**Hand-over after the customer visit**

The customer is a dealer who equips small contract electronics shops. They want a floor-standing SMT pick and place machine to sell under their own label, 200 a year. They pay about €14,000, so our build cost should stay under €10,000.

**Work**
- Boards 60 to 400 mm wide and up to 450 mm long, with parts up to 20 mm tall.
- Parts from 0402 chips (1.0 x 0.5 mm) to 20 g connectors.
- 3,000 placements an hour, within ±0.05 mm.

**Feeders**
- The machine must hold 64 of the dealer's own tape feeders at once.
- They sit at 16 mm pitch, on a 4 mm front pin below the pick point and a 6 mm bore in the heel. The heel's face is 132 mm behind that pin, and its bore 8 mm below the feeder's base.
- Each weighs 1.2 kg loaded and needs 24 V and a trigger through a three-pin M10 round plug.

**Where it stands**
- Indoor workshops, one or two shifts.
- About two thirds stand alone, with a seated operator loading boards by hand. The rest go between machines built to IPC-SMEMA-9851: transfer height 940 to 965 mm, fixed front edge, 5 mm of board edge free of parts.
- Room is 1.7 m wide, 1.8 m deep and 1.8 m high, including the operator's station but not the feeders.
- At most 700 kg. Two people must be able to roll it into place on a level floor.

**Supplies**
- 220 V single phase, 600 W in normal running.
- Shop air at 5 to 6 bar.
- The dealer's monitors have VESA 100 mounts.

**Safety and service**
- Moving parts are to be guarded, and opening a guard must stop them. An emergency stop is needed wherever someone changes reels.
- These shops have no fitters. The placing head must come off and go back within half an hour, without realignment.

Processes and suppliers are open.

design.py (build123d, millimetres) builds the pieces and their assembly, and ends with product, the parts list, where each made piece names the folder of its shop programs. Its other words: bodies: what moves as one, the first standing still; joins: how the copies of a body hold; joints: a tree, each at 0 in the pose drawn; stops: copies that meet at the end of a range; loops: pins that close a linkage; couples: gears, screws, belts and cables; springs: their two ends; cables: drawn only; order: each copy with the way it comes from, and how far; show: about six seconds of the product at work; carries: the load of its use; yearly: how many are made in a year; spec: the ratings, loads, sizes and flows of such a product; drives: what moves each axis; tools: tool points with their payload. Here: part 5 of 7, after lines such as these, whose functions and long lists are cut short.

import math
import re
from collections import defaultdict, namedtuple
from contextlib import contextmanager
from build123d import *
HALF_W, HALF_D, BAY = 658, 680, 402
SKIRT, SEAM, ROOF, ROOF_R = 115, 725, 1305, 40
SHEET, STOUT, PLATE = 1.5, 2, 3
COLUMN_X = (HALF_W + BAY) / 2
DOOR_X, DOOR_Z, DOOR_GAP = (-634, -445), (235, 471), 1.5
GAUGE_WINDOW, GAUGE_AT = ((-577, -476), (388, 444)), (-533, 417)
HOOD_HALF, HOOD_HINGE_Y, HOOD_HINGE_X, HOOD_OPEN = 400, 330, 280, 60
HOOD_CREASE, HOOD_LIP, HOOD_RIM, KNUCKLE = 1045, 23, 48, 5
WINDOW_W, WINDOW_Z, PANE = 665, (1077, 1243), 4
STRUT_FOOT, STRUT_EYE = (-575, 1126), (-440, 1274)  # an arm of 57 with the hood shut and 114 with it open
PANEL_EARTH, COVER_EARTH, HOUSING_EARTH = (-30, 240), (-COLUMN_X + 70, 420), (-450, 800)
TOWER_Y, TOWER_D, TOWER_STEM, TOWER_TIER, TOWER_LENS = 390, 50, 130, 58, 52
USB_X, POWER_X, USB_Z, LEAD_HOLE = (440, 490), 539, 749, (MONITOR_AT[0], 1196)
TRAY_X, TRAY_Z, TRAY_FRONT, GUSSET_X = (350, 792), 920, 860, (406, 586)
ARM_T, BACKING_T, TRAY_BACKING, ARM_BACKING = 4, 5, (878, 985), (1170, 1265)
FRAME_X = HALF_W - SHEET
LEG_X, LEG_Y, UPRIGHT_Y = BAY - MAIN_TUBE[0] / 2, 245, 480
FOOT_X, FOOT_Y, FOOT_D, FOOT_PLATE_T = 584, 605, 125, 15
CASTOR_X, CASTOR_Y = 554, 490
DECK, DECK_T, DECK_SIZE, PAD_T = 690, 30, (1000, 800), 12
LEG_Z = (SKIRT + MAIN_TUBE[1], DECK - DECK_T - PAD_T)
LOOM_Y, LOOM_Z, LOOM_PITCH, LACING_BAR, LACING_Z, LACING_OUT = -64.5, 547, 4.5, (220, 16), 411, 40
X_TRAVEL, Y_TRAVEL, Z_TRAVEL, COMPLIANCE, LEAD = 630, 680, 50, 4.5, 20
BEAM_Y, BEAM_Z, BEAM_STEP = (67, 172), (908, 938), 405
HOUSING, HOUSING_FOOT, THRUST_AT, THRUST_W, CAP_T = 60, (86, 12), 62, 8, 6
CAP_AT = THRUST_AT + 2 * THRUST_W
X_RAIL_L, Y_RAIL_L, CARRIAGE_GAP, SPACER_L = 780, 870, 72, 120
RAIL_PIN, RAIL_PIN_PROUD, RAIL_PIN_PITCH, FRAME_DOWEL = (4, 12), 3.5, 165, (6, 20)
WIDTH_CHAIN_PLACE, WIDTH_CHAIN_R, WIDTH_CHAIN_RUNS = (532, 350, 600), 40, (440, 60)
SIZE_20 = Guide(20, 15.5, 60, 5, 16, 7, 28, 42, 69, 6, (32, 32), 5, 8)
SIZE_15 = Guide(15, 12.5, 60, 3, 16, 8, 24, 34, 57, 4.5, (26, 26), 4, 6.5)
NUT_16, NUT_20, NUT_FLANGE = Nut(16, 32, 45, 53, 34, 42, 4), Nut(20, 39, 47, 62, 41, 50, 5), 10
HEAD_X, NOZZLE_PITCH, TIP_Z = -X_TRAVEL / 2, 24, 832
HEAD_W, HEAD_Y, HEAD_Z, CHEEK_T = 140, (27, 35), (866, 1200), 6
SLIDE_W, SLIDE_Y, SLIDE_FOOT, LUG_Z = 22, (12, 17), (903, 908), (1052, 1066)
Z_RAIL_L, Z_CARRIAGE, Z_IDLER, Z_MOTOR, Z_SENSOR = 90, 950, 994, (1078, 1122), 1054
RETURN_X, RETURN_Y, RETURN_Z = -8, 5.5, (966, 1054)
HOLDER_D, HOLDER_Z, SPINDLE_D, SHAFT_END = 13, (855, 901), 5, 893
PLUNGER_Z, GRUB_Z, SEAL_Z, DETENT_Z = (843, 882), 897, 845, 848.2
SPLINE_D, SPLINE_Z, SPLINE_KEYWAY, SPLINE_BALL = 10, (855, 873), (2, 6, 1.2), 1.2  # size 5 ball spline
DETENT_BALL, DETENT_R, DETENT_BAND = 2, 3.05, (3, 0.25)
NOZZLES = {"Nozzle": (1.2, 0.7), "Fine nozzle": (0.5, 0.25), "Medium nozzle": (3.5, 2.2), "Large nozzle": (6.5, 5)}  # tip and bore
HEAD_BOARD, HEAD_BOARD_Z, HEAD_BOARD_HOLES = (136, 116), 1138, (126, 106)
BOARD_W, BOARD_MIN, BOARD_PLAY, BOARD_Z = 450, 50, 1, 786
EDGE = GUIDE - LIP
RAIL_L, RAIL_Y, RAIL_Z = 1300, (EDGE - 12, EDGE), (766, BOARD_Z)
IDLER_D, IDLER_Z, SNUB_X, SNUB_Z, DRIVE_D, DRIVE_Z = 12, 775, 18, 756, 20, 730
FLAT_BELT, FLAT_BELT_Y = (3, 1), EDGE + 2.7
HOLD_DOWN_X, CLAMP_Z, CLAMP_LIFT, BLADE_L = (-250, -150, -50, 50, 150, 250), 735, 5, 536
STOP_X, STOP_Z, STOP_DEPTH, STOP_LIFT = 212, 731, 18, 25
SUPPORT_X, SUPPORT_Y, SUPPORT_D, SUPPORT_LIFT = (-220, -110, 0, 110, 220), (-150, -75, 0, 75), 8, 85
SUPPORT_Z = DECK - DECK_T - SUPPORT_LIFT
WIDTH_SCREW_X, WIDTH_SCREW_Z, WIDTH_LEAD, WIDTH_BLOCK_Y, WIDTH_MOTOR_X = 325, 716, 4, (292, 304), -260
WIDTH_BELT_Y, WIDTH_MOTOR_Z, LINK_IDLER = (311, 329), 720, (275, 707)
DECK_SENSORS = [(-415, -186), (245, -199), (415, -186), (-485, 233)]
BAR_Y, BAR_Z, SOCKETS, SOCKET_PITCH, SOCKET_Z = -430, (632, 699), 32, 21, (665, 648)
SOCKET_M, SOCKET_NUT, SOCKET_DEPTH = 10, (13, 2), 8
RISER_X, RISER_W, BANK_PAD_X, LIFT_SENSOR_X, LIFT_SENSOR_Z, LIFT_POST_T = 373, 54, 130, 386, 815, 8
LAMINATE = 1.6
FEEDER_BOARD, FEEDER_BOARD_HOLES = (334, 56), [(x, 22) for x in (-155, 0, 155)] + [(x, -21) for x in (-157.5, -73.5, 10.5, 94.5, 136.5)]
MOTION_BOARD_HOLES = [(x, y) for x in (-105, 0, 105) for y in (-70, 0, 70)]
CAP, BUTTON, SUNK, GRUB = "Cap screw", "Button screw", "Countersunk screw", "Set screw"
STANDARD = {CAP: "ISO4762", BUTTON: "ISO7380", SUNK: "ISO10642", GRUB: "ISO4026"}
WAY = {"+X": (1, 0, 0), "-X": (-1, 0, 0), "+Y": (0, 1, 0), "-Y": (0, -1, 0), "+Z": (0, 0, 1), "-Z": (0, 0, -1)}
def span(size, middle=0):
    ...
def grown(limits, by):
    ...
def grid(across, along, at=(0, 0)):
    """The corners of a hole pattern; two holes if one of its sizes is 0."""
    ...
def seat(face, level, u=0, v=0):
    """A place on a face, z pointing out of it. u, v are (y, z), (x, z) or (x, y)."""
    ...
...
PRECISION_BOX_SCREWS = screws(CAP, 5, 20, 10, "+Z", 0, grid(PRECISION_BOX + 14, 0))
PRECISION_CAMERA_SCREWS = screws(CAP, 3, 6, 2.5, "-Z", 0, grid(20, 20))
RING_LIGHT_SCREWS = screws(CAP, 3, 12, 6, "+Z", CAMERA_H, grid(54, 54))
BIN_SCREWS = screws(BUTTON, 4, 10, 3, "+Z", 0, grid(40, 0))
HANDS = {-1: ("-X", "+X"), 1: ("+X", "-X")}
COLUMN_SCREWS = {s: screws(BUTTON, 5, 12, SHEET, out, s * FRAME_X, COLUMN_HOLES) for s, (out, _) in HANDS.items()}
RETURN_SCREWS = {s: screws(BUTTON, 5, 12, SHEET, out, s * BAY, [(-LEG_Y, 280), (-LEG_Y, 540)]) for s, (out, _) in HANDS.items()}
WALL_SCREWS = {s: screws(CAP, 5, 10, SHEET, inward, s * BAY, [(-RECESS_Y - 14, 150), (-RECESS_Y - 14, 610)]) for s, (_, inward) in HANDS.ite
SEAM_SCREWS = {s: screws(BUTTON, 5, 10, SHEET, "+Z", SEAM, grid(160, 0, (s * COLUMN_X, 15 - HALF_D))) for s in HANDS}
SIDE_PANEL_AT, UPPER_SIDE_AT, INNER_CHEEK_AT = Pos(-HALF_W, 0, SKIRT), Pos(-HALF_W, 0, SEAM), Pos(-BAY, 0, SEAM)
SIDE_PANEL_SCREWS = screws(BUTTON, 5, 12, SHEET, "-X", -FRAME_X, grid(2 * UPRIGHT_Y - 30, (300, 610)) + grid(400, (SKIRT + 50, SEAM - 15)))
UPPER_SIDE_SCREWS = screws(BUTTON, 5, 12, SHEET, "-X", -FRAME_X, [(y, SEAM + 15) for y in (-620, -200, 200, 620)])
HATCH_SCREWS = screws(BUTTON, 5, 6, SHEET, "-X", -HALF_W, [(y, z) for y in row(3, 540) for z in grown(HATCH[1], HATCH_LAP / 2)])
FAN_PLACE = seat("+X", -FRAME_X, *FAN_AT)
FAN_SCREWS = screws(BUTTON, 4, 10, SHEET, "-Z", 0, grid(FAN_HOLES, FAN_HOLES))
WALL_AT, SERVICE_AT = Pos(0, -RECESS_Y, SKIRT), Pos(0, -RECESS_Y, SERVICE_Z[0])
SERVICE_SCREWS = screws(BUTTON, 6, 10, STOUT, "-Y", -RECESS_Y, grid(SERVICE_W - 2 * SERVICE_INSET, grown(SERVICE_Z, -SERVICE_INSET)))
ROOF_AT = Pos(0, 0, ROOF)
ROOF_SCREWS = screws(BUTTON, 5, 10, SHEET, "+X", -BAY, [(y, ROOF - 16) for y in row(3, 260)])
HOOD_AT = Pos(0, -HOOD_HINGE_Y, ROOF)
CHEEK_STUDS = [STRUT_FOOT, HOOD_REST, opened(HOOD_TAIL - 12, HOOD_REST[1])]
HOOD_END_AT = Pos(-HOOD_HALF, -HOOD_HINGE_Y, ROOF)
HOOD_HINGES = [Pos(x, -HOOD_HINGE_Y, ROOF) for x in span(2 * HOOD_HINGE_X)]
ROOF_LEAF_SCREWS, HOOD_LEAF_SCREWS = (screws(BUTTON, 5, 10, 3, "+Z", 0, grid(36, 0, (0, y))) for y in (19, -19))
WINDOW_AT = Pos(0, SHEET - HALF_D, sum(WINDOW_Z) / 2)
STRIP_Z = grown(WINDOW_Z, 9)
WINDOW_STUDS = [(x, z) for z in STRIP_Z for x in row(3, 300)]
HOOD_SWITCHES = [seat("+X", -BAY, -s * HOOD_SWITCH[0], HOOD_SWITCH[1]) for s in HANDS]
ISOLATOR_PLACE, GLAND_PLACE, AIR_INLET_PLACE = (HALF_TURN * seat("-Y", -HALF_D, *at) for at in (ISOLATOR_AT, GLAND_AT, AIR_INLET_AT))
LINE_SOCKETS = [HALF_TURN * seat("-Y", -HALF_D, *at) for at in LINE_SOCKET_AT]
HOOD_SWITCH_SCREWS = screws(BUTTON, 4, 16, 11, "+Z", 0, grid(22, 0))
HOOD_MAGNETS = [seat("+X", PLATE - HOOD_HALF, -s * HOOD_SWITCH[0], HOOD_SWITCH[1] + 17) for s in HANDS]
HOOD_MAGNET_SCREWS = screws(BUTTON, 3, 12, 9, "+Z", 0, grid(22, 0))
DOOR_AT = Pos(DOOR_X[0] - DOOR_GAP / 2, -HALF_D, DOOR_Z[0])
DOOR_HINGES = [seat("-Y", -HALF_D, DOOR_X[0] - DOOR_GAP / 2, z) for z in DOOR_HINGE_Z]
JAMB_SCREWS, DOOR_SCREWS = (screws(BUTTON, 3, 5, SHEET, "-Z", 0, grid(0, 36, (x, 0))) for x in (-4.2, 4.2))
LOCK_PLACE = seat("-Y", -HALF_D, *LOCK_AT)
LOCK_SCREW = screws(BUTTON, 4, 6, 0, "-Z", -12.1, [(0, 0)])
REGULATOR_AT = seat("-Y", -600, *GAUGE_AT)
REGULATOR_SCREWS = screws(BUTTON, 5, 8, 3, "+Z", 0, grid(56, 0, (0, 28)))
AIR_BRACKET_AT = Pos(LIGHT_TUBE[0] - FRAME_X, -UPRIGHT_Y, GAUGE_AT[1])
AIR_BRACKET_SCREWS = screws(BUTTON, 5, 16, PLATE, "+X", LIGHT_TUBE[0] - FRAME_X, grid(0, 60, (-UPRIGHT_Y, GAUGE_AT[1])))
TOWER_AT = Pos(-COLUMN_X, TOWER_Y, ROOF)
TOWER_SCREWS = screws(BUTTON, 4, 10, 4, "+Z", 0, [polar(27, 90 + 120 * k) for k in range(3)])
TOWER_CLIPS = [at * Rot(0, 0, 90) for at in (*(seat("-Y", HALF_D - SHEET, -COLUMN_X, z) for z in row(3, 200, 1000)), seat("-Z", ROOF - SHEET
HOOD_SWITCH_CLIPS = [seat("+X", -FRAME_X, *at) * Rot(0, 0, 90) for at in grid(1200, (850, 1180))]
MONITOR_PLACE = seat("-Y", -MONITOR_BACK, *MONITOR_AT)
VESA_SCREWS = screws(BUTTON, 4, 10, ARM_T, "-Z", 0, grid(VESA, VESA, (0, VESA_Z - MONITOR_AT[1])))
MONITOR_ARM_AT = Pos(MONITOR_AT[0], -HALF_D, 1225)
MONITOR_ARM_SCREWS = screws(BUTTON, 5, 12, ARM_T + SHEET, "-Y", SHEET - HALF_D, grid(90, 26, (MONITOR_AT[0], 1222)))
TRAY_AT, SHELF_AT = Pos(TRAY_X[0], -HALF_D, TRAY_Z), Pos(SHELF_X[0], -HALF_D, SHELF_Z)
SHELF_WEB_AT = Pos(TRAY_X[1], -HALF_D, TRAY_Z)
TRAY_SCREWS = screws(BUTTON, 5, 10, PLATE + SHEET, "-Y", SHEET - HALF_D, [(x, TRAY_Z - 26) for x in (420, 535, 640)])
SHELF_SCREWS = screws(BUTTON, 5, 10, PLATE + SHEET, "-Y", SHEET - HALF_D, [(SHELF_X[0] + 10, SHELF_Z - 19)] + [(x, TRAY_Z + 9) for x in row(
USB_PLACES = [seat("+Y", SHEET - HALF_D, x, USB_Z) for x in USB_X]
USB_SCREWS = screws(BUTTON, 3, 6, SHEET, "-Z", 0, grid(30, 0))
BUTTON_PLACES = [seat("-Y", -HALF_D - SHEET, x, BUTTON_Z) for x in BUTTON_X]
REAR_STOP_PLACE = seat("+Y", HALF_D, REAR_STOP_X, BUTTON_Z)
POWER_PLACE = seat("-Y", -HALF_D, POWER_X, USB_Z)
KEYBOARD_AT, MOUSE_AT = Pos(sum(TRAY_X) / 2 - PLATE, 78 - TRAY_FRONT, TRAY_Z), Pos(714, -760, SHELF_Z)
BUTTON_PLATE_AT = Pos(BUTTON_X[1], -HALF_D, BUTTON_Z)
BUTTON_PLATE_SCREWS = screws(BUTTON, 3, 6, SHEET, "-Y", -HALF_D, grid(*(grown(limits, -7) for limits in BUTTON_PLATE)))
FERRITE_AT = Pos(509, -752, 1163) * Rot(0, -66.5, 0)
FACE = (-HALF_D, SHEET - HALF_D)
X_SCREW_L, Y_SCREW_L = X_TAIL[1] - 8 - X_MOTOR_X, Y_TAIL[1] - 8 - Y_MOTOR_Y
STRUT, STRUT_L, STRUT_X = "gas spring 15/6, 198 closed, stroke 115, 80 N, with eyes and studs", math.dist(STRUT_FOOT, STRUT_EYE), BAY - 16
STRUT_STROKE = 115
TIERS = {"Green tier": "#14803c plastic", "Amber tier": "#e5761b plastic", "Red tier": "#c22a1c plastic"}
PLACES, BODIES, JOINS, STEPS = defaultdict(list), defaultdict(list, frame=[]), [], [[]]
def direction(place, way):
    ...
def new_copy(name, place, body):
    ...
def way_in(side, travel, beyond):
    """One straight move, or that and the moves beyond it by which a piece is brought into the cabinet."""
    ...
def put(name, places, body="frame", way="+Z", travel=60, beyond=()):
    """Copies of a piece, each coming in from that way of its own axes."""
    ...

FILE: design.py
def put_unit(parts, place, way="+Z", travel=60, beyond=()):
    """The parts of one bought unit: (name, body) or (name, body, its own place)."""
    names = [new_copy(name, own[0] if own else place, body) for name, body, *own in parts]
    STEPS[-1].append({"put": names, **way_in(direction(place, way), travel, beyond)})
    return names


def wind(name, place, body, how="wound"):
    STEPS[-1].append({"put": [new_copy(name, place, body)], "in_place": how})
    return BODIES[body][-1]


@contextmanager
def aside(name, way, travel):
    """What is put inside is built on the bench and fitted as one."""
    STEPS.append([])
    yield
    steps = STEPS.pop()
    STEPS[-1] += [{"group": name, "steps": steps}, {"put": ["@" + name], "from": way, "travel": travel}]


def join(some, others, how):
    JOINS.extend([a, b, how] for a in some for b in others)


def fasten(*fixings, body="frame", at=(HERE,), beyond=()):
    """Set screws, and all screws and studs of gantry, head and conveyor, go in with medium threadlocker."""
    for fixing in fixings:
        size = f"M{fixing.m}x{fixing.length}"
        bought(f"{fixing.kind} {size}", f"{STANDARD[fixing.kind]} {size}")
        put(f"{fixing.kind} {size}", nested(at, fixing.seats), body, travel=fixing.length + 2, beyond=beyond)


def fasten_bonded(fixing, at=(HERE,), beyond=()):
    """A cover's screws. Toothed washers under the first and the last cut through its coat and earth it."""
    first, *others, last = fixing.seats
    put("Toothed washer" if fixing.m == 5 else "Toothed washer M6", nested(at, [first, last]), travel=3, beyond=beyond)
    fasten(fixing._replace(seats=[first * Pos(0, 0, 1), *others, last * Pos(0, 0, 1)]), at=at, beyond=beyond)


def press_pins(name, places, depth, host, body="frame"):
    join(put(name, nested(places, [Pos(0, 0, -depth)]), body, travel=depth + 5), host, "press")


def cap_rail(axis, guide, length, place, rail, body):
    caps = [place * at * Pos(0, 0, guide.rail_h - guide.rail_grip) for at in rail_screws(guide, length).seats]
    join(put(f"{axis} rail cap", caps, body, travel=5), [rail], "press")


def clinch(host, *fixings, body="frame", at=(HERE,), t=SHEET):
    for fixing in fixings:
        places = [place * Pos(0, 0, -fixing.grip - t) * Rot(180, 0, 0) for place in nested(at, fixing.seats)]
        join(put(f"Clinch nut M{fixing.m}", places, body, travel=5), host, "press")


def behind(place, depth):
    return place * Pos(0, 0, -depth) * Rot(180, 0, 0)


JOINTS, COUPLES, DRIVES, STOPS, LOOPS, SPRINGS, TOOLS = [], [], [], [], [], [], []


def joint(name, kind, on, place, way="+Z", limits=None, moves=None, **more):
    """A joint along that axis of the place; the body that it moves has its name, unless one is given."""
    JOINTS.append({"name": name, "type": kind, "on": on, "moves": moves or name, "at": list(place.position), "axis": direction(place, way), **({"range": list(limits)} if limits else {}), **more})


def drive(name, by, rated, peak, speed):
    DRIVES.append({"joint": name, "by": by, "rated": rated, "peak": peak, "speed": speed, "brake": False})


def bearing(name, place, on, turns, way="+Z", travel=30):
    return put_unit([(f"{name} outer", on), (f"{name} inner", turns)], place, way, travel)


def tensioner(name, place, on, t):
    """An idler that is pushed along its slot until the belt is taut, and clamped there."""
    wheel = put_unit([("Timing idler stud", on), ("Timing idler", name)], place, travel=15)[1]
    put("Washer M3", behind(place, t), on, travel=12)
    put("Stop nut M3", behind(place, t + 0.5), on, travel=12)
    joint(name, "hinge", on, place)
    return wheel


def earth_point(host, place, t=0):
    """A stud on a face that is masked against the coat: pressed into a sheet that thick, or welded to a tube."""
    if t:
        join(put("Earth stud", place * Pos(0, 0, -t), way="-Z"), [host], "press")
    else:
        join(put("Weld stud", place), [host], "weld")
    for z, name in enumerate(("Earth lug", "Toothed washer", "Nut M5"), 0 if t else 1):
        put(name, place * Pos(0, 0, z))


def rivet_nuts(*fixings):
    """Each is set in the nearest tube of the stand while that is bare, and plugged for coating, so that its screw is earthed."""
    lines = {"Side sill": "+Y", "Waist rail": "+Y", "Upright": "+Z", "Cross sill": "+X", "Stand leg": "+Z"}
    tubes = {f"{name}-{k}": (at.position, Vector(WAY[way])) for name, way in lines.items() for k, at in enumerate(PLACES[name], 1)}
    places = [at * Pos(0, 0, -fixing.grip) for fixing in fixings for at in fixing.seats]
    for nut, at in zip(put("Rivet nut", places, travel=14), places):
        join([nut], [min(tubes, key=lambda name: (at.position - tubes[name][0]).cross(tubes[name][1]).length)], "crimp")


def build_stand():
    """MIG welded in a fixture and coated as one."""
    left = put("Side sill", SILL_AT)
    cross = put("Cross sill", nested(BOTH, [CROSS_SILL_AT]))
    sills = left + put("Side sill", HALF_TURN * SILL_AT)
    join(cross, sills, "weld")
    for name, sill in zip(put("Foot plate", FOOT_PLATES[::2], way="-Z") + put("Foot plate", FOOT_PLATES[1::2]), sills + sills[::-1]):
        join([name], [sill], "weld")
    legs = put("Stand leg", [Pos(x, y, LEG_Z[0]) * turn for y in span(2 * LEG_Y) for x, turn in zip(span(2 * LEG_X), BOTH)])
    across = put("Top cross rail", [Pos(0, y, TOP_RAIL_Z) for y in span(2 * LEG_Y)], travel=90)
    along = put("Top side rail", [Pos(x, 0, TOP_RAIL_Z) * Rot(0, 0, 90) for x in span(2 * LEG_X)], travel=90)
    for k, turn in enumerate(BOTH):
        join(legs[2 * k : 2 * k + 2], [cross[k], across[k]], "weld")
        join(legs[k::2], [along[k]], "weld")
        uprights = put("Upright", nested([turn], nested(shifts(ys=span(2 * UPRIGHT_Y)), [UPRIGHT_AT])))
        join(uprights, [sills[k], *put("Waist rail", turn * WAIST_AT)], "weld")
    for pad, leg in zip(put("Deck pad", [at * Pos(0, 0, LEG_Z[1] - LEG_Z[0]) for at in PLACES["Stand leg"]]), legs):
        join([pad], [leg], "weld")  # the four pads are then milled to one plane
    pairs = (*COLUMN_SCREWS.values(), *RETURN_SCREWS.values(), SIDE_PANEL_SCREWS, UPPER_SIDE_SCREWS, EQUIPMENT_SHELF_SCREWS)
    rivet_nuts(*(moved(fixing, *BOTH) for fixing in pairs), *PANEL_SCREWS, FLOOR_PAN_SCREWS, AIR_BRACKET_SCREWS)
    for x, y in grid(2 * CASTOR_X, 2 * CASTOR_Y):
        place = Pos(x, y, CASTOR_AT.position.Z) * BOTH[y > 0]
        put_unit([("Castor fork", "frame"), ("Castor wheel", "frame")], place, "-Z", 6)  # they roll and swivel once the feet are wound up
        for at in CASTOR_SCREWS.seats:
            fasten(CASTOR_SCREWS._replace(seats=[at]), at=[place], beyond=[list((place * at).position - place.position)])
    put("Floor pan", FLOOR_PAN_AT, way="-Z")
    for place, way in zip(nested(corners_flipped(SKIRT + SHEET / 2), [COLUMN_PAN_AT]), ("+Z", "-Z") * 2):
        put("Column pan", place, way=way, travel=10, beyond=[[0, place.position.Y, 0]])
    fasten_bonded(FLOOR_PAN_SCREWS)
    fasten(COLUMN_PAN_SCREWS)
    put("Foot nut", [Pos(x, y, SKIRT - FOOT_PLATE_T - 15) for x, y in grid(2 * FOOT_X, 2 * FOOT_Y)], way="-Z")
    put("Levelling foot", [Pos(x, y, 0) for x, y in grid(2 * FOOT_X, 2 * FOOT_Y)], way="-Z", travel=70)


def build_board_support():
    with aside("board support", [0, 0, -1], 60):
        put("Support bracket", RAM_AT)
        cylinder = put_unit([("Support cylinder", "frame"), ("Support ram", "supports")], RAM_AT)
        fasten(RAM_SCREWS, at=[RAM_AT])
        plate = put("Support plate", SUPPORT_AT, "supports")
        fasten(SUPPORT_SCREWS, body="supports", at=[RAM_AT])
    fasten(SUPPORT_BRACKET_SCREWS)
    joint("supports", "slide", "frame", RAM_AT, limits=(0, SUPPORT_LIFT))
    STOPS.append({"joint": "supports", "at": SUPPORT_LIFT, "between": [*plate, "Deck-1"]})
    drive("supports", cylinder, 75, 90, 250)  # at 5 and 6 bar, on the rod side

def build_electrics():
    with aside("electrical panel", [0, 1, 0], 70):
        clinch(put("Electrical panel", PANEL_DATUM), *PANEL_NUTS, t=STOUT)
    fasten(*PANEL_SCREWS)
    for name, (places, fixing) in PANEL_UNITS.items():
        put(name, places)
        fasten(fixing, at=places)
    for name, places in DIN_X.items():
        for x in places:
            join(put(name, DIN_AT * Pos(x, 0), way="-X", travel=x + 220), ["DIN rail-1"], "clamp")
    earth_point("Electrical panel-1", PANEL_AT * Pos(*PANEL_EARTH), STOUT)
    earth_point("Cross sill-1", STAND_EARTH)
    for k, turn in enumerate(BOTH, 1):
        earth_point(f"Waist rail-{k}", turn * STRAP_EARTH)
    put("Standoff 10", [MOTION_AT * Pos(x, y, -10) for x, y in MOTION_BOARD_HOLES])
    put("Motion board", MOTION_AT)
    fasten(MOTION_SCREWS, at=[MOTION_AT])
    put("Standoff 40", [LACING_AT * at * Pos(0, 0, -STOUT) for at in LACING_SCREWS.seats])
    put("Lacing bar", LACING_AT * Pos(0, 0, LACING_OUT))
    fasten(LACING_SCREWS, at=[LACING_AT * Pos(0, 0, LACING_OUT)])
    join(put("Loom ring", [PANEL_AT * Pos(*at) for at in LOOM_RINGS]), ["Electrical panel-1"], "press")
    for name, turn in zip(("Computer", "Vacuum pump"), BOTH):
        with aside(f"{name.lower()} shelf", [0, 0, 1], 60):
            clinch(put("Equipment shelf", turn * EQUIPMENT_AT), EQUIPMENT_SCREWS, at=[turn * EQUIPMENT_AT], t=PLATE)
        fasten(EQUIPMENT_SHELF_SCREWS, at=[turn])
        put(name, turn * EQUIPMENT_AT)
        fasten(EQUIPMENT_SCREWS, at=[turn * EQUIPMENT_AT])
    with aside("air bracket", [1, 0, 0], 60):
        clinch(put("Air bracket", AIR_BRACKET_AT), REGULATOR_SCREWS, at=[REGULATOR_AT], t=PLATE)
    fasten(AIR_BRACKET_SCREWS)
    put_unit([("Regulator", "frame"), ("Gauge dial", "frame")], REGULATOR_AT)
    fasten(REGULATOR_SCREWS, at=[REGULATOR_AT])
    with aside("deck", [0, 0, 1], 220):
        deck = put("Deck", DECK_AT)
        press_pins("Frame dowel", nested(POSTS, POST_FOOT_DOWELS), 10, deck)
        build_board_support()
        clinch(put("Width chain tray", Pos(*WIDTH_CHAIN_PLACE), way="+X"), WIDTH_CHAIN_ENDS[0], at=[WIDTH_CHAIN_AT], t=STOUT)
        fasten(WIDTH_TRAY_SCREWS)
    fasten(DECK_SCREWS)
    put("Deck sensor", [Pos(x, y, DECK + 9) for x, y in DECK_SENSORS])
    put("Panel nut M12", [Pos(x, y, DECK) for x, y in DECK_SENSORS])


def build_width_drive():
    joint("width", "slide", "frame", WIDTH_CARRIAGE_AT, "+X", (BOARD_MIN - BOARD_W, BOARD_PLAY), "rear rail")
    pulleys = []
    for hand, side, along in zip(("Left", "Right"), WIDTH_SIDES, SCREW_SIDES):
        body, axis = f"{hand.lower()} width screw", along * WIDTH_SCREW_AT
        put("Width rail", side * WIDTH_RAIL_AT)
        fasten(WIDTH_RAIL_SCREWS, at=[side])
        put("Width carriage", side * WIDTH_CARRIAGE_AT, "rear rail", "+X", 65)
        put(f"{hand} fixed leg", side * FRONT_LEG_AT)
        fasten(FRONT_LEG_SCREWS, at=[side])
        put(f"{hand} moving leg", side * REAR_LEG_AT, "rear rail")
        fasten(REAR_LEG_SCREWS, body="rear rail", at=[side])
        nut = put("Width nut", along * WIDTH_NUT_AT, "rear rail")
        fasten(WIDTH_NUT_SCREWS, body="rear rail", at=[along * WIDTH_NUT_AT])
        front = bearing("Width bearing", axis * Pos(0, 0, EDGE - 7), "frame", body)
        screw = put("Width screw", axis, body, travel=500)
        rear = bearing("Width bearing", axis * Pos(0, 0, WIDTH_BLOCK_Y[0]), "frame", body, travel=55)
        put("Width bearing block", along * WIDTH_BLOCK_AT, way="+Y")
        fasten(WIDTH_BLOCK_SCREWS, at=[along])
        join([front[1], rear[1]], screw, "press")
        for y in WIDTH_BELT_Y[hand == "Right" :]:
            pulleys += put("Pulley 30", axis * Pos(0, 0, y), body)
            fasten(LARGE_PULLEY_GRUB, body=body, at=[axis * Pos(0, 0, y)])
        joint(body, "hinge", "frame", axis)
        COUPLES.append({"follows": body, "drive": "width", "ratio": -360 / WIDTH_LEAD, "between": screw + nut, "unit": True})
    put("Buffer", WIDTH_BUFFERS)
    fasten(BUFFER_SCREWS, at=WIDTH_BUFFERS)
    put("Width motor bracket", WIDTH_BRACKET_AT)
    fasten(WIDTH_BRACKET_SCREWS)
    motor = put_unit([("Stepper", "frame"), ("Stepper rotor", "width rotor")], WIDTH_MOTOR_AT, "-Z", 26)
    fasten(WIDTH_MOTOR_SCREWS)
    place = WIDTH_MOTOR_AT * Pos(0, 0, WIDTH_BELT_Y[0] - WIDTH_MOTOR_AT.position.Y)
    pinion = put("Pulley 16", place, "width rotor")
    fasten(SMALL_PULLEY_GRUB, body="width rotor", at=[place])
    put("Idler bracket", IDLER_BRACKET_AT)
    fasten(IDLER_BRACKET_SCREWS, at=[IDLER_BRACKET_AT])
    idler = tensioner("link idler", LINK_IDLER_AT, "frame", PLATE)
    short, long = (wind(name, seat("-Y", y, -WIDTH_SCREW_X, WIDTH_SCREW_Z), "frame") for name, y in zip(("Width motor belt", "Width link belt"), WIDTH_BELT_Y))
    joint("width rotor", "hinge", "frame", WIDTH_MOTOR_AT)
    COUPLES[-1] = {"follows": "right width screw", "drive": "left width screw", "between": [pulleys[2], pulleys[1]], "belt": long}
    COUPLES.append({"follows": "width rotor", "drive": "left width screw", "between": pinion + pulleys[:1], "belt": short})
    COUPLES.append({"follows": "link idler", "drive": "left width screw", "between": [idler, pulleys[1]], "belt": long})
    drive("width", motor, 130, 180, 20)


def build_conveyor():
    for side, turn, body in zip(("front", "rear"), BOTH, ("frame", "rear rail")):
        with aside(f"{side} conveyor rail", [0, 0, 1], 100):
            rail = put("Conveyor rail", turn * RAIL_AT, body)
            for stage, middle, motor_x, ends in zip(("waiting", "placing", "exit")[:: 1 if side == "front" else -1], STAGES, BELT_DRIVES, END_IDLERS):
                name, at = f"{side} {stage} belt", turn * motor_x
                put("Belt motor plate", at * MOTOR_PLATE_AT, body, "-Z")
                fasten(MOTOR_PLATE_SCREWS, body=body, at=[at])
                motor = put_unit([("Stepper", body), ("Stepper rotor", name)], at * BELT_MOTOR_AT, "-Z", 30)
                fasten(BELT_MOTOR_SCREWS, body=body, at=[at])
                place = at * BELT_MOTOR_AT * Pos(0, 0, FLAT_BELT_Y - RAIL_Y[0])
                pulley = put("Belt pulley", place, name)
                fasten(BELT_PULLEY_GRUB, body=name, at=[place])
                put("Placing belt strip" if stage == "placing" else "Belt strip", turn * middle * STRIP_AT, body, "+Y")
                fasten(STRIP_SCREWS, body=body, at=[turn * middle])
                studs = nested([turn], ends) + nested([at], SNUB_IDLERS)
                idlers = [put_unit([("Belt idler stud", body), ("Belt idler", f"{name} idler {k}")], stud, travel=15)[1] for k, stud in enumerate(studs, 1)]
                band = wind("Placing belt" if stage == "placing" else "Conveyor belt", turn * middle * Pos(0, FLAT_BELT_Y, IDLER_Z) * BOTH[motor_x.position.X < 0] * seat("-Y", 0), body)
                joint(name, "hinge", body, place, "+Z" if side == "front" else "-Z")
                drive(name, motor, 0.2, 0.28, 1700)
                for k, (idler, stud) in enumerate(zip(idlers, studs), 1):
                    joint(f"{name} idler {k}", "hinge", body, stud)
                    COUPLES.append({"follows": f"{name} idler {k}", "drive": name, "between": [idler, *pulley], "belt": band, "crossed": k > 2})
            put("Clamp hanger", turn * RAIL_AT, body, "-Y")
            fasten(HANGER_SCREWS, body=body, at=[turn])
            cylinder = put_unit([("Clamp cylinder", body), ("Clamp table", f"{side} clamp")], turn * CLAMP_AT)
            fasten(CLAMP_BODY_SCREWS, body=body, at=[turn * CLAMP_AT])
            put("Clamp blade", turn * RAIL_AT, f"{side} clamp", "+Y")
            fasten(BLADE_SCREWS, body=f"{side} clamp", at=[turn * CLAMP_AT])
            joint(f"{side} clamp", "slide", body, turn * CLAMP_AT, "+Y", (0, CLAMP_LIFT))
            drive(f"{side} clamp", cylinder, 33, 41, 50)  # at 5 and 6 bar, less its own return spring
            if side == "rear":
                put("Stop hanger", Pos(STOP_X, -EDGE, RAIL_Z[0]), body, "-Z")
                fasten(STOP_HANGER_SCREWS, body=body)
                drive("stop pin", put_unit([("Stop cylinder", body), ("Stop table", "stop pin")], STOP_AT), 33, 41, 100)
                fasten(STOP_SCREWS, body=body, at=[STOP_AT])
                put("Stop finger", Pos(STOP_X, -EDGE, STOP_Z), "stop pin", "-Y")
                fasten(FINGER_SCREWS, body="stop pin", at=[STOP_AT])
                joint("stop pin", "slide", body, STOP_AT, "+Y", (0, STOP_LIFT))
                join(put("Rail saddle", RAIL_HOLDERS, body), rail, "press")
                clinch(put("Width chain arm", Pos(*WIDTH_CHAIN_PLACE), body, "+Y"), WIDTH_CHAIN_ENDS[1], body=body, at=[WIDTH_CHAIN_AT], t=STOUT)
                fasten(WIDTH_ARM_SCREWS, body=body)
            put("Hold down plate", nested([turn], nested(HOLD_DOWNS, [RAIL_AT])), body)
            fasten(HOLD_DOWN_SCREWS, body=body, at=nested([turn], HOLD_DOWNS))
    put_unit([("Width chain", "frame"), ("Width chain loop", "rear rail")], WIDTH_CHAIN_AT, "-X", 500)  # the bend rolls on at half the rail's speed
    fasten(WIDTH_CHAIN_ENDS[0], at=[WIDTH_CHAIN_AT])
    fasten(WIDTH_CHAIN_ENDS[1], body="rear rail", at=[WIDTH_CHAIN_AT])
    # The rear rail passes over the lowered pins. The operator drops them into the holes that lie under bare spots of the board, and takes the others out
    join(put("Support pin", [Pos(x, y, SUPPORT_Z) for x in SUPPORT_X[::2] for y in SUPPORT_Y[1::2]], "supports", travel=220), ["Support plate-1"], "rests")


def build_cameras():
    with aside("fast cameras", [0, 0, 1], 110):
        put("Camera housing", CAMERA_AT)
        put("Fast camera", nested([CAMERA_AT], FAST_CAMERAS), way="-Y")
        fasten(FAST_CAMERA_SCREWS, at=nested([CAMERA_AT], FAST_CAMERAS))
        put("Light board", CAMERA_AT * LIGHT_BOARD_AT)
        fasten(LIGHT_BOARD_SCREWS, at=[CAMERA_AT * LIGHT_BOARD_AT])
        put("Diffuser", CAMERA_AT * Pos(0, 0, CAMERA_H))
        put("Camera shroud", CAMERA_AT, travel=90)
        fasten(LIGHT_SCREWS, at=[CAMERA_AT])
    fasten(CAMERA_BOX_SCREWS, at=[CAMERA_AT])
    with aside("precision camera", [0, 0, 1], 110):
        put("Precision housing", PRECISION_AT)
        put("Precision camera", PRECISION_AT * Pos(0, 0, 6), travel=80)
        fasten(PRECISION_CAMERA_SCREWS, at=[PRECISION_AT * Pos(0, 0, 6)])
        put("Ring light", PRECISION_AT * Pos(0, 0, CAMERA_H))
        fasten(RING_LIGHT_SCREWS, at=[PRECISION_AT])
    fasten(PRECISION_BOX_SCREWS, at=[PRECISION_AT])
    put("Reject bin", BIN_AT)
    fasten(BIN_SCREWS, at=[BIN_AT])


def build_feeder_banks():
    for side, turn in zip(("front", "rear"), BOTH):
        put("Bank riser", nested([turn], nested(shifts(span(2 * RISER_X)), [RISER_AT])))
        put("Bank pad", [turn * at * Pos(0, 0, -BANK_PAD_SCREWS.grip) for at in BANK_PAD_SCREWS.seats])
        plate = put("Feeder plate", turn * BANK_AT)
        join(put("Bank dowel", [turn * at * Pos(0, 0, -10) for at in BANK_DOWELS], travel=65), ["Deck-1"], "press")
        fasten(BANK_SCREWS, BANK_PAD_SCREWS, at=[turn])
        join(put("Feeder pin", [turn * at * Pos(0, 0, -10) for at in FEEDER_PINS], travel=15), plate, "press")
        put("Latch comb", turn * BANK_AT, way="-Z")
        fasten(COMB_SCREWS, at=[turn])
        with aside(f"{side} socket bar", direction(turn, "-Y"), 90):
            bar, boards = put("Socket bar", turn * BAR_AT), nested([turn], FEEDER_BOARDS)
            join(put("Blind standoff", [behind(at * Pos(*hole), -SOCKET_DEPTH - LAMINATE) for at in boards for hole in FEEDER_BOARD_HOLES], way="-Z", travel=12), bar, "press")
            places = [turn * seat("-Y", BAR_Y, *at) for at in FEEDER_SOCKETS]
            sockets = put("Feeder socket", places, way="-Z", travel=12)
            put("Socket nut", places, travel=12)
            for k, name in enumerate(put("Feeder board", boards, way="-Z")):
                join(sockets[k * SOCKETS // 2 :][: SOCKETS // 2], [name], "solder")  # once their nuts are tight, so that the bar takes the pull of the plugs
            fasten(FEEDER_BOARD_SCREWS, at=boards)
        fasten(BAR_SCREWS, at=[turn])
        posts = nested([turn], LIFT_POSTS)
        put("Lift sensor post", posts)
        fasten(LIFT_POST_SCREWS, at=posts)
        put("Lift sensor", nested(posts, [LIFT_SENSOR_AT]), way="-Y")
        fasten(LIFT_SENSOR_SCREWS, at=nested(posts, [LIFT_SENSOR_AT]))


def build_screw_drive(axis, place, on, carries, nut, nut_at, shoulder, tail):
    """Screw, coupling, servo and tail bearing of a long axis."""
    body = f"{axis} screw"
    pair = put_unit([(f"{axis} ball screw", body), (f"{axis} ball nut", carries, nut_at)], place, travel=shoulder)
    fasten(nut_screws(nut), body=carries, at=[nut_at])
    put("Locknut", behind(place, -THRUST_AT), body, travel=70)
    coupling = put("Coupling", place, body, "-Z")
    motor = put_unit([("Servo motor", on), ("Servo rotor", body)], place, "-Z", 35)
    fasten(SERVO_SCREWS, body=on, at=[place])
    put(f"{axis} tail support", tail[0], on, "+" + axis)
    fasten(tail[1], body=on)
    floating = bearing("Tail bearing", place * Pos(0, 0, shoulder), on, body)
    wind("Circlip", place * Pos(0, 0, shoulder + 8.05), body, "opened")
    join(coupling, [pair[0], motor[1]], "clamp")
    join(floating[1:], pair[:1], "press")
    joint(body, "hinge", on, place)
    COUPLES.append({"follows": body, "drive": axis, "ratio": -360 / LEAD, "between": pair, "unit": True})
    drive(axis, motor, 355, 1070, 1000)  # 1.27 and 3.8 N m at 3000 rpm, through a screw of 90%


def build_gantry():
    """The left Y rail and the front X rail lie against pins. The other rails, the nuts and the tail supports are run in loose, and tightened as the axis is traversed."""
    for post, place, pin in zip(put("Post", nested(POSTS, [POST_AT])), POSTS, ("Frame dowel", "Diamond pin") * 2):
        press_pins(pin, [place * POST_TOP_DOWEL], 10, [post])
    fasten(POST_FOOT_SCREWS, at=POSTS)
    with aside("left Y beam", [0, 0, 1], 60):
        press_pins("Rail pin", Y_RAIL_PINS, RAIL_PIN[1] - RAIL_PIN_PROUD, put("Y drive beam", Y_BEAM_AT))
        put("Y pedestal", PEDESTAL_AT)
        fasten(PEDESTAL_SCREWS)
        clinch(put("Y chain tray", Y_BEAM_AT, way="-X"), Y_CHAIN_ENDS[0], at=[Y_CHAIN_AT], t=STOUT)
        fasten(Y_TRAY_SCREWS)
        put("Limit sensor", Y_LIMITS)
        fasten(LIMIT_SCREWS, at=Y_LIMITS)
        put("Port tunnel", Y_BEAM_AT, way="-Z")
        fasten(TUNNEL_SCREWS)
    with aside("right Y beam", [0, 0, 1], 60):
        put("Y guide beam", SIDES[1] * Y_BEAM_AT)
        put("Port tunnel", HALF_TURN * Y_BEAM_AT, way="-Z")
        fasten(TUNNEL_SCREWS, at=[HALF_TURN])
    fasten(POST_TOP_SCREWS, at=POSTS)
    rails = put("Y rail", nested(SIDES, [Y_GUIDE_AT]))
    fasten(Y_RAIL_SCREWS, at=SIDES)
    cap_rail("Y", SIZE_20, Y_RAIL_L, Y_GUIDE_AT, rails[0], "frame")
    put("Y carriage", nested(SIDES, Y_CARRIAGES[:1]), "beam", "-X", 500)
    put("Y carriage", nested(SIDES, Y_CARRIAGES[1:]), "beam", "+X", 430)
    put("Buffer", nested(SIDES, Y_BUFFERS))
    fasten(BUFFER_SCREWS, at=nested(SIDES, Y_BUFFERS))
    put("Beam spacer", nested(SIDES, [SPACER_AT]), "beam")
    fasten(SPACER_SCREWS, body="beam", at=SIDES)
    press_pins("Beam dowel", BEAM_DOWELS, 14, ["Beam spacer-1"], "beam")
    with aside("Y chain arm", [-1, 0, 0], 60):
        clinch(put("Y chain arm", SPACER_AT, "beam"), Y_CHAIN_ENDS[1], body="beam", at=[Y_CHAIN_AT], t=STOUT)
    fasten(Y_CHAIN_ARM_SCREWS, body="beam")
    put_unit([("Y chain", "frame"), ("Y chain loop", "beam")], Y_CHAIN_AT, "-X", 600)  # the bend rolls on at half the beam's speed
    fasten(Y_CHAIN_ENDS[0], at=[Y_CHAIN_AT])
    fasten(Y_CHAIN_ENDS[1], body="beam", at=[Y_CHAIN_AT])
    with aside("X beam", [0, 0, 1], 60):
        press_pins("Rail pin", X_RAIL_PINS, RAIL_PIN[1] - RAIL_PIN_PROUD, put("X beam", X_BEAM_AT, "beam"), "beam")
        rails = put("X rail", X_GUIDES, "beam")
        fasten(X_RAIL_SCREWS, body="beam")
        cap_rail("X", SIZE_15, X_RAIL_L, X_GUIDES[0], rails[0], "beam")
        for place, way in ((FRONT_CARRIAGES[1], "-X"), (FRONT_CARRIAGES[0], "+X"), (TOP_CARRIAGE, "+X")):
            put("X carriage", place, "head", way, 150)
        put("Buffer", X_BUFFERS, "beam")
        fasten(BUFFER_SCREWS, body="beam", at=X_BUFFERS)
        put("Limit sensor", X_LIMITS, "beam")
        fasten(LIMIT_SCREWS, body="beam", at=X_LIMITS)
        clinch(put("X chain tray", X_BEAM_AT, "beam", "-Z"), X_CHAIN_ENDS[0], body="beam", at=[X_CHAIN_AT], t=STOUT)
        join(put("Tray saddle", [Pos(*at, BEAM_Z[0]) for at in TRAY_HOLDERS], "beam"), ["X chain tray-1"], "press")
        put("Y flag", Y_FLAG_AT, "beam", "-Z")
        fasten(X_TRAY_SCREWS, moved(Y_FLAG_SCREWS, Y_FLAG_AT), body="beam")
    put("Drive housing", X_DRIVE, "beam", "+Y")
    fasten(X_HOUSING_SCREWS, body="beam")
    put("Drive housing", Y_DRIVE, way="+Y")
    fasten(Y_HOUSING_SCREWS, at=[Y_DRIVE])
    for axis, place, on in (("X", X_DRIVE, "beam"), ("Y", Y_DRIVE, "frame")):
        for z in (THRUST_AT, THRUST_AT + THRUST_W):
            bearing("Thrust bearing", place * Pos(0, 0, z), on, f"{axis} screw")
        put("Bearing cap", place * Pos(0, 0, CAP_AT), on, "+Y")
        fasten(BEARING_CAP_SCREWS, body=on, at=[place])
    put("Saddle", SADDLE_AT, "head")
    fasten(SADDLE_SCREWS, body="head")
    put("Nut shim", NUT_BRACKET_AT, "beam")
    put("Y nut bracket", NUT_BRACKET_AT, "beam")
    fasten(NUT_BRACKET_SCREWS, body="beam")
    joint("Y", "slide", "frame", Y_GUIDE_AT, "-X", span(Y_TRAVEL), "beam")
    joint("X", "slide", "beam", FRONT_CARRIAGES[1], "+X", (0, X_TRAVEL), "head")
    build_screw_drive("X", X_DRIVE, "beam", "head", NUT_16, X_NUT_AT, X_SCREW_L, (X_TAIL_AT, X_TAIL_SCREWS))
    fasten(BEAM_END_SCREWS, body="beam")
    build_screw_drive("Y", Y_DRIVE, "frame", "beam", NUT_20, Y_NUT_AT, Y_SCREW_L, (Y_TAIL_AT, Y_TAIL_SCREWS))
    put("X flag", X_FLAG_AT, "head")
    fasten(X_FLAG_SCREWS, body="head", at=[X_FLAG_AT])
    with aside("X chain arm", [0, 0, 1], 60):
        clinch(put("X chain arm", X_CHAIN_ARM_AT, "head"), X_CHAIN_ENDS[1], body="head", at=[X_CHAIN_AT], t=STOUT)
    fasten(X_CHAIN_ARM_SCREWS, body="head")
    put_unit([("X chain", "beam"), ("X chain loop", "head")], X_CHAIN_AT, "+Z", 25, [[0, 150, 0]])  # and this one at half the head's
    fasten(X_CHAIN_ENDS[0], body="beam", at=[X_CHAIN_AT])
    fasten(X_CHAIN_ENDS[1], body="head", at=[X_CHAIN_AT])

def build_spindle(n, at, motor_at, motor):
    """One nozzle with its lift, rotation and spring."""
    lift, rotor, idler, turn, nozzle = f"Z{n}", f"Z{n} rotor", f"Z{n} idler", f"R{n}", f"nozzle {n}"
    put("Z rail", at * Z_RAIL_AT, "head")
    fasten(Z_RAIL_SCREWS, body="head", at=[at])
    put("Z carriage", at * Z_CARRIAGE_AT, lift, "-X", 95)
    join(put("Z stop pin", [at * stop * Pos(0, 0, -7) for stop in Z_STOPS], "head"), ["Head plate-1"], "press")
    place, stud = motor_at * Pos(0, 0, HEAD_Y[1] - Z_BELT_Y), at * seat("-Y", HEAD_Y[0], 0, Z_IDLER)
    pulley = put("Pulley 16", place, rotor)
    fasten(SMALL_PULLEY_GRUB, body=rotor, at=[place])
    wheel = tensioner(idler, stud, "head", HEAD_Y[1] - HEAD_Y[0])
    put("Z sensor", at * seat("-Y", HEAD_Y[0], 0, Z_SENSOR), "head", travel=30)
    put("Long spring post", at * seat("-Y", HEAD_Y[0], RETURN_X, RETURN_Z[1]), "head")
    band = wind("Short Z belt" if n % 2 else "Long Z belt", at * seat("-Y", Z_BELT_Y, 0, Z_IDLER), "head")
    with aside(f"slide {n}", [0, -1, 0], 60):
        slide = put("Z slide", at * SLIDE_AT, lift)
        spindle = put_unit([("Turn motor", lift), ("Turn rotor", turn)], at * SLIDE_AT, travel=16)
        fasten(TURN_MOTOR_SCREWS, body=lift, at=[at * SLIDE_AT])
    fasten(SLIDE_SCREWS, body=lift, at=[at])
    put("Belt jaw", at * JAW_AT, lift, "+X", 10)
    fasten(JAW_SCREWS, body=lift, at=[at])
    put("Short spring post", at * seat("-Y", SLIDE_Y[0], RETURN_X, RETURN_Z[0]), lift)
    hooks = [at * Pos(RETURN_X, RETURN_Y, z) for z in grown(RETURN_Z, -1.5)]
    SPRINGS.append({"copy": put("Return spring", hooks[0], "head", "-Y")[0], "from": [lift, list(hooks[0].position)], "to": ["head", list(hooks[1].position)]})
    put("Swivel", at * SLIDE_AT, turn, travel=8)
    put("Nozzle holder", at * Pos(0, 0, HOLDER_Z[0]), turn, "-Z", 12)
    fasten(HOLDER_GRUB, body=turn, at=[at])
    ends = [at * Pos(0, 0, z) for z in (PLUNGER_Z[1], SHAFT_END)]
    SPRINGS.append({"copy": put("Nozzle spring", ends[0], turn, "-Z", 24)[0], "from": [nozzle, list(ends[0].position)], "to": [turn, list(ends[1].position)]})
    with aside(f"spline {n}", [0, 0, -1], 30):
        put_unit([("Spline nut", turn), ("Plunger", nozzle)], at * Pos(0, 0, PLUNGER_Z[0]))
        wind("Stop ring", at * Pos(0, 0, SPLINE_Z[1]), nozzle, "opened")
    fasten(KEY_GRUB, body=turn, at=[at])
    seal = put("Nozzle seal", at * Pos(0, 0, SEAL_Z), nozzle, "-Z", 8)
    tip = put(list(NOZZLES)[n - 1], at * Pos(0, 0, TIP_Z), nozzle, "-Z", 10)
    join(tip, seal, "press")  # the O-ring is squeezed a fifth
    put("Detent ball", [at * side * seat("+Y", DETENT_R, 0, DETENT_Z) for side in BOTH], nozzle, travel=5)
    join([wind("Detent band", at * Pos(0, 0, DETENT_Z - DETENT_BAND[0] / 2), nozzle, "opened")], tip, "clamp")  # the balls hold 6 N and 15 N mm, and let go by hand
    STOPS.append({"joint": nozzle, "at": 0, "between": [f"Stop ring-{n}", f"Spline nut-{n}"]})
    joint(lift, "slide", "head", at * Z_CARRIAGE_AT, "+X", (-Z_TRAVEL, 0))
    joint(rotor, "hinge", "head", motor_at)
    joint(turn, "hinge", lift, at * SLIDE_AT, limits=(-180, 180))
    joint(nozzle, "slide", turn, ends[0], limits=(0, COMPLIANCE))
    STOPS.append({"joint": nozzle, "at": COMPLIANCE, "between": [*tip, f"Spline nut-{n}"]})
    COUPLES.append({"follows": rotor, "drive": lift, "ratio": 360 / 32, "between": pulley + slide, "belt": band})
    COUPLES.append({"follows": idler, "drive": rotor, "between": [wheel, *pulley], "belt": band})
    drive(lift, motor, 25, 55, 500)  # 0.13 N m at 940 rpm, 0.28 N m standing
    drive(turn, spindle, 0.015, 0.02, 2400)
    TOOLS.append({"on": tip[0], "at": [at.position.X, 0, TIP_Z], "payload_kg": 0.02})


def build_head():
    put("Head plate", HEAD_AT, "head")
    motors = [put_unit([("Stepper", "head"), ("Stepper rotor", f"Z{n} rotor")], place, "-Z", 28) for n, place in enumerate(Z_MOTORS, 1)]
    fasten(Z_MOTOR_SCREWS, body="head")
    for n, spindle in enumerate(zip(SPINDLES, Z_MOTORS, motors), 1):
        build_spindle(n, *spindle)
    with aside("fiducial camera", [0, -1, 0], 60):
        put("Camera bracket", FIDUCIAL_AT, "head")
        put("Fiducial camera", FIDUCIAL_AT, "head", travel=120)
        fasten(TURN_MOTOR_SCREWS, body="head", at=[FIDUCIAL_AT])
    fasten(FIDUCIAL_SCREWS, body="head")
    put("Standoff 20", [HEAD_BOARD_AT * Pos(x, y, -20) for x, y in grid(*HEAD_BOARD_HOLES)], "head")
    put("Head board", HEAD_BOARD_AT, "head")
    fasten(HEAD_BOARD_SCREWS, body="head", at=[HEAD_BOARD_AT])
    for side, way, fixing in zip(shifts(span(HEAD_W + CHEEK_T)), ("-X", "+X"), CHEEK_SCREWS):
        put("Head cheek", side * CHEEK_AT, "head", way, 10)
        fasten(fixing, body="head")
    with aside("valve row", [0, -1, 0], 70):
        put("Manifold", MANIFOLD_AT, "head")
        fasten(*GALLERY_PLUGS, body="head")  # set in thread sealant
        put("Inlet fitting", MANIFOLD_INLETS, "head")
        put("Vacuum valve", VALVES, "head")
        fasten(VALVE_SCREWS, body="head", at=VALVES)
    fasten(*MANIFOLD_SCREWS, body="head")
    put("Head cover", HEAD_AT, "head", "-Y", 100)
    fasten(*COVER_SCREWS, body="head")


def fit_head():
    """The head is built and leak-tested on the bench, and goes on and off with four screws and two dowels."""
    press_pins("Head dowel", HEAD_DOWELS, 7.5, put("Head carrier", HEAD_AT, "head", "-Y"), "head")
    fasten(HEAD_CARRIAGE_SCREWS, HEAD_SADDLE_SCREWS, body="head")
    with aside("head", [0, -1, 0], 120):
        build_head()
    for k, beyond in enumerate(([[0, 0, -70], [0, -600, 0]], [[0, 0, 45], [250, 0, 0], [0, 0, 250]])):
        fasten(HEAD_SCREWS._replace(seats=HEAD_SCREWS.seats[k::2]), body="head", beyond=beyond)


def build_lower_covers():
    columns = (("Door column", -1, HERE), ("Plain column", 1, HERE), ("Supply column", -1, HALF_TURN), ("Plain column", 1, HALF_TURN))
    for k, (name, s, turn) in enumerate(columns, 1):
        with aside(f"column {k}", direction(turn, "-Y"), 480):
            column = put(name, turn * Pos(s * COLUMN_X, -HALF_D, SKIRT))
            if name == "Door column":
                join(put("Door stop", Pos(DOOR_X[1], FACE[1], 420), way="+Y"), column, "weld")  # TIG
            clinch(column, WALL_SCREWS[s], SEAM_SCREWS[s], at=[turn])
        fasten_bonded(COLUMN_SCREWS[s], [turn])
        fasten(RETURN_SCREWS[s], at=[turn])
    earth_point("Supply column-1", HALF_TURN * seat("+Y", FACE[1], *COVER_EARTH), SHEET)
    put("Isolator knob", ISOLATOR_PLACE)
    put("Isolator", behind(ISOLATOR_PLACE, SHEET))
    for name, place in (("Mains gland", GLAND_PLACE), ("Air inlet", AIR_INLET_PLACE), *(("Line socket", at) for at in LINE_SOCKETS)):
        put(name, place)
        put("Panel nut M16", behind(place, SHEET))
    with aside("gauge door", [0, -1, 0], 60):
        door = put("Gauge door", DOOR_AT, "door")
        join(put("Gauge pane", Pos(sum(GAUGE_WINDOW[0]) / 2, FACE[1], sum(GAUGE_WINDOW[1]) / 2), "door", "+Y", 4), door, "glue")  # double-sided tape
    for place in DOOR_HINGES:
        put_unit([("Jamb leaf", "frame"), ("Door leaf", "door")], place)
    fasten(JAMB_SCREWS, at=DOOR_HINGES)
    fasten(DOOR_SCREWS, body="door", at=DOOR_HINGES)
    lock = put_unit([("Lock body", "door"), ("Lock plug", "lock")], LOCK_PLACE)
    put("Panel nut M12", behind(LOCK_PLACE, SHEET), "door", travel=40)
    put("Lock cam", LOCK_PLACE, "lock", "-Z", 40)
    fasten(LOCK_SCREW, body="lock", at=[LOCK_PLACE], beyond=[[0, 30, 0]])
    joint("door", "hinge", "frame", DOOR_HINGES[0] * Pos(0, 0, 9), "-Y", (0, 100), after={"lock": 90}, holds_by="hand")
    STOPS.append({"joint": "door", "at": 0, "between": [*door, "Door stop-1"]})
    joint("lock", "hinge", "door", LOCK_PLACE, limits=(0, 90), holds_by=lock)
    for side, turn in zip(("front", "rear"), BOTH):
        with aside(f"{side} recess wall", direction(turn, "-Y"), 70):
            clinch(put("Recess wall", turn * WALL_AT), SERVICE_SCREWS, at=[turn])
        for fixing in WALL_SCREWS.values():
            fasten_bonded(fixing, [turn])
        put("Service panel", turn * SERVICE_AT, way="-Y")
        fasten_bonded(SERVICE_SCREWS, [turn])
    for side, turn in zip(("left", "right"), BOTH):
        with aside(f"{side} side panel", direction(turn, "-X"), 60):
            put("Side panel", turn * SIDE_PANEL_AT)
            put("Fan", turn * FAN_PLACE)
            fasten(FAN_SCREWS, at=[turn * FAN_PLACE])
        fasten_bonded(SIDE_PANEL_SCREWS, [turn])


def build_upper_covers():
    """Each housing is TIG welded at its corners, dressed and coated."""
    for s, turn, name in ((-1, HERE, "Tower band"), (1, HALF_TURN, "Console band")):
        with aside(name.replace("band", "housing").lower(), [0, 0, 1], 500):
            band = put(name, Pos(s * COLUMN_X, 0, SEAM))
            cheek = put("Inner cheek", Pos((s > 0) * (2 * BAY + SHEET), 0, 0) * INNER_CHEEK_AT, way=HANDS[s][1])
            side = put("Upper side", turn * UPPER_SIDE_AT, way="-X")
            join(cheek + side, band, "weld")
            clinch(side, HATCH_SCREWS, at=[turn])
            earth_point(side[0], turn * seat("+X", -FRAME_X, *HOUSING_EARTH), SHEET)
            studs = screws(BUTTON, 5, 0, 0, "+X", -BAY, [(k * y, z) for y, z in CHEEK_STUDS for k in HANDS])
            clinch(cheek, ROOF_SCREWS, studs, at=[turn])
            put("Hood rest", nested([turn], studs.seats[2:]))
            if s < 0:
                clinch(cheek, HOOD_SWITCH_SCREWS, at=HOOD_SWITCHES)
                put("Hood switch", HOOD_SWITCHES)
                fasten(HOOD_SWITCH_SCREWS, at=HOOD_SWITCHES)
                clinch(band, TOWER_SCREWS, at=[TOWER_AT])
                join(put("Cable clip", TOWER_CLIPS, travel=20), band, "glue")
                join(put("Cable clip", HOOD_SWITCH_CLIPS, travel=20), side, "glue")
            else:
                for backing, (z, _) in (("Tray backing", TRAY_BACKING), ("Arm backing", ARM_BACKING)):
                    join(put(backing, Pos(COLUMN_X, FACE[1], z), way="+Y", travel=30), band, "weld")
                put("Grommet", seat("-Y", -HALF_D, *LEAD_HOLE))
                clinch(band, BUTTON_PLATE_SCREWS)
                put("Button plate", BUTTON_PLATE_AT, way="-Y")
                fasten(BUTTON_PLATE_SCREWS)
                for button, place in zip(("Start button", "Reset button", "Emergency stop"), BUTTON_PLACES):
                    put(button, place)
                    put("Contact block", behind(place, 2 * SHEET))
                put("Emergency stop", REAR_STOP_PLACE)
                put("Contact block", behind(REAR_STOP_PLACE, SHEET))
                put("Power button", POWER_PLACE)
                put("Panel nut M12", behind(POWER_PLACE, SHEET))
                put("USB socket", USB_PLACES)
                fasten(USB_SCREWS, at=USB_PLACES)
        fasten(UPPER_SIDE_SCREWS, at=[turn])
        for fixing, inward in ((SEAM_SCREWS[s], 200), (moved(SEAM_SCREWS[-s], HALF_TURN), -90)):
            fasten(fixing, beyond=[[0, inward, 0], [0, 0, 50], [-s * 300, 0, 0], [0, 0, 90]])
        put("Side hatch", turn * UPPER_SIDE_AT, way="-X")
        fasten_bonded(HATCH_SCREWS, [turn])
    with aside("roof", [0, 0, 1], 60):
        clinch(put("Roof", ROOF_AT), ROOF_LEAF_SCREWS, at=nested(BOTH, HOOD_HINGES))
    fasten_bonded(ROOF_SCREWS, BOTH, beyond=[[0, 0, -70]])


def build_hoods():
    lean = math.degrees(math.atan2(STRUT_EYE[0] - STRUT_FOOT[0], STRUT_EYE[1] - STRUT_FOOT[1]))
    for hood, turn, magnet, rests in zip(("front hood", "rear hood"), BOTH, HOOD_MAGNETS, ((2, 4), (6, 8))):
        with aside(hood, direction(turn, "-Y"), 450):
            skin = put("Hood skin", turn * HOOD_AT, hood)
            ends = [put("Hood end", turn * side * HOOD_END_AT, hood, way)[0] for side, way in zip(shifts(span(2 * HOOD_HALF - PLATE)), ("-X", "+X"))]
            join(ends, skin, "weld")  # TIG
            join(put("Window stud", [turn * seat("+Y", -HALF_D, *at) for at in WINDOW_STUDS], hood, "-Z", 15), skin, "press")
            clinch(skin, HOOD_LEAF_SCREWS, body=hood, at=nested([turn], HOOD_HINGES))
            put("Hood window", turn * WINDOW_AT, hood, "+Y")
            put("Window strip", [turn * Pos(0, FACE[1] + PANE, z) for z in STRIP_Z], hood, "+Y")
            put("Nut M3", [turn * seat("+Y", FACE[1] + PANE + SHEET, *at) for at in WINDOW_STUDS], hood)
            put("Hood magnet", magnet, hood)
            fasten(HOOD_MAGNET_SCREWS, body=hood, at=[magnet])
        for place in nested([turn], HOOD_HINGES):
            put_unit([("Roof leaf", "frame"), ("Hood leaf", hood)], place)
            fasten(ROOF_LEAF_SCREWS, at=[place])
            fasten(HOOD_LEAF_SCREWS, body=hood, at=[place])
        for k, (x, hand) in enumerate(zip(span(2 * STRUT_X), BOTH), 1):
            strut, place = f"{hood} strut {k}", turn * Pos(x, *STRUT_EYE) * Rot(180 - lean, 0, 0) * hand  # rod down, which keeps its seal in oil
            parts = put_unit([("Gas spring tube", strut), ("Gas spring rod", strut + " rod"), ("Strut foot stud", "frame"), ("Strut eye stud", hood)], place, "+X", 20, [[0, 0, -270]])
            joint(strut, "hinge", hood, place, "+X")
            joint(strut + " rod", "slide", strut, place, limits=(-2, STRUT_STROKE))
            LOOPS.append({"between": [strut + " rod", "frame"], "at": list((place * Pos(0, 0, STRUT_L)).position), "axis": [1, 0, 0]})
        joint(hood, "hinge", "frame", turn * HOOD_AT * Pos(0, 0, KNUCKLE), "-X", (0, HOOD_OPEN), holds_by=parts[:2])  # the gas springs hold it open, its weight holds it shut with 13 N to spare
        STOPS.extend({"joint": hood, "at": at, "between": [ends[0], f"Hood rest-{rest}"]} for at, rest in zip((0, HOOD_OPEN), rests))


def build_console():
    tiers = [(name, "frame", TOWER_AT * Pos(0, 0, TOWER_STEM + k * TOWER_TIER)) for k, name in enumerate(TIERS)]
    put_unit([("Tower base", "frame"), *tiers, *(("Tier cap", "frame", at) for _, _, at in tiers)], TOWER_AT)
    fasten(TOWER_SCREWS, at=[TOWER_AT])
    with aside("keyboard tray", [0, -1, 0], 60):
        tray = put("Keyboard tray", TRAY_AT)
        gussets = put("Tray gusset", [Pos(x, -HALF_D - PLATE, TRAY_Z - PLATE) for x in GUSSET_X], way="-Z")
        web, shelf = put("Shelf web", SHELF_WEB_AT), put("Mouse shelf", SHELF_AT)
        join(gussets + web + shelf, tray, "weld")  # TIG
        join(web, shelf, "weld")
    fasten(TRAY_SCREWS)
    put("Monitor arm", MONITOR_ARM_AT, way="-Y")
    fasten(SHELF_SCREWS, MONITOR_ARM_SCREWS)
    put_unit([("Monitor", "frame"), ("Screen", "frame")], MONITOR_PLACE)
    fasten(VESA_SCREWS, at=[MONITOR_PLACE])
    put("Ferrite sleeve", FERRITE_AT, way="-Y")
    join(put("Keyboard", KEYBOARD_AT, way="-X", travel=460), tray, "rests")
    join(put("Mouse", MOUSE_AT), ["Mouse shelf-1"], "rests")


for stage in (build_stand, build_electrics, build_width_drive, build_conveyor, build_cameras, build_feeder_banks, build_gantry, fit_head, build_lower_covers, build_upper_covers, build_hoods, build_console):
    stage()


def copies(name, piece):
    return [place * piece for place in PLACES[name]]



CABLES = []
POWER, SIGNAL, MOTOR, EARTH, AIR = "black rubber", "#6d7178 plastic", "#23252a plastic", "#8fbf26 plastic", "#2f7fd6 plastic"
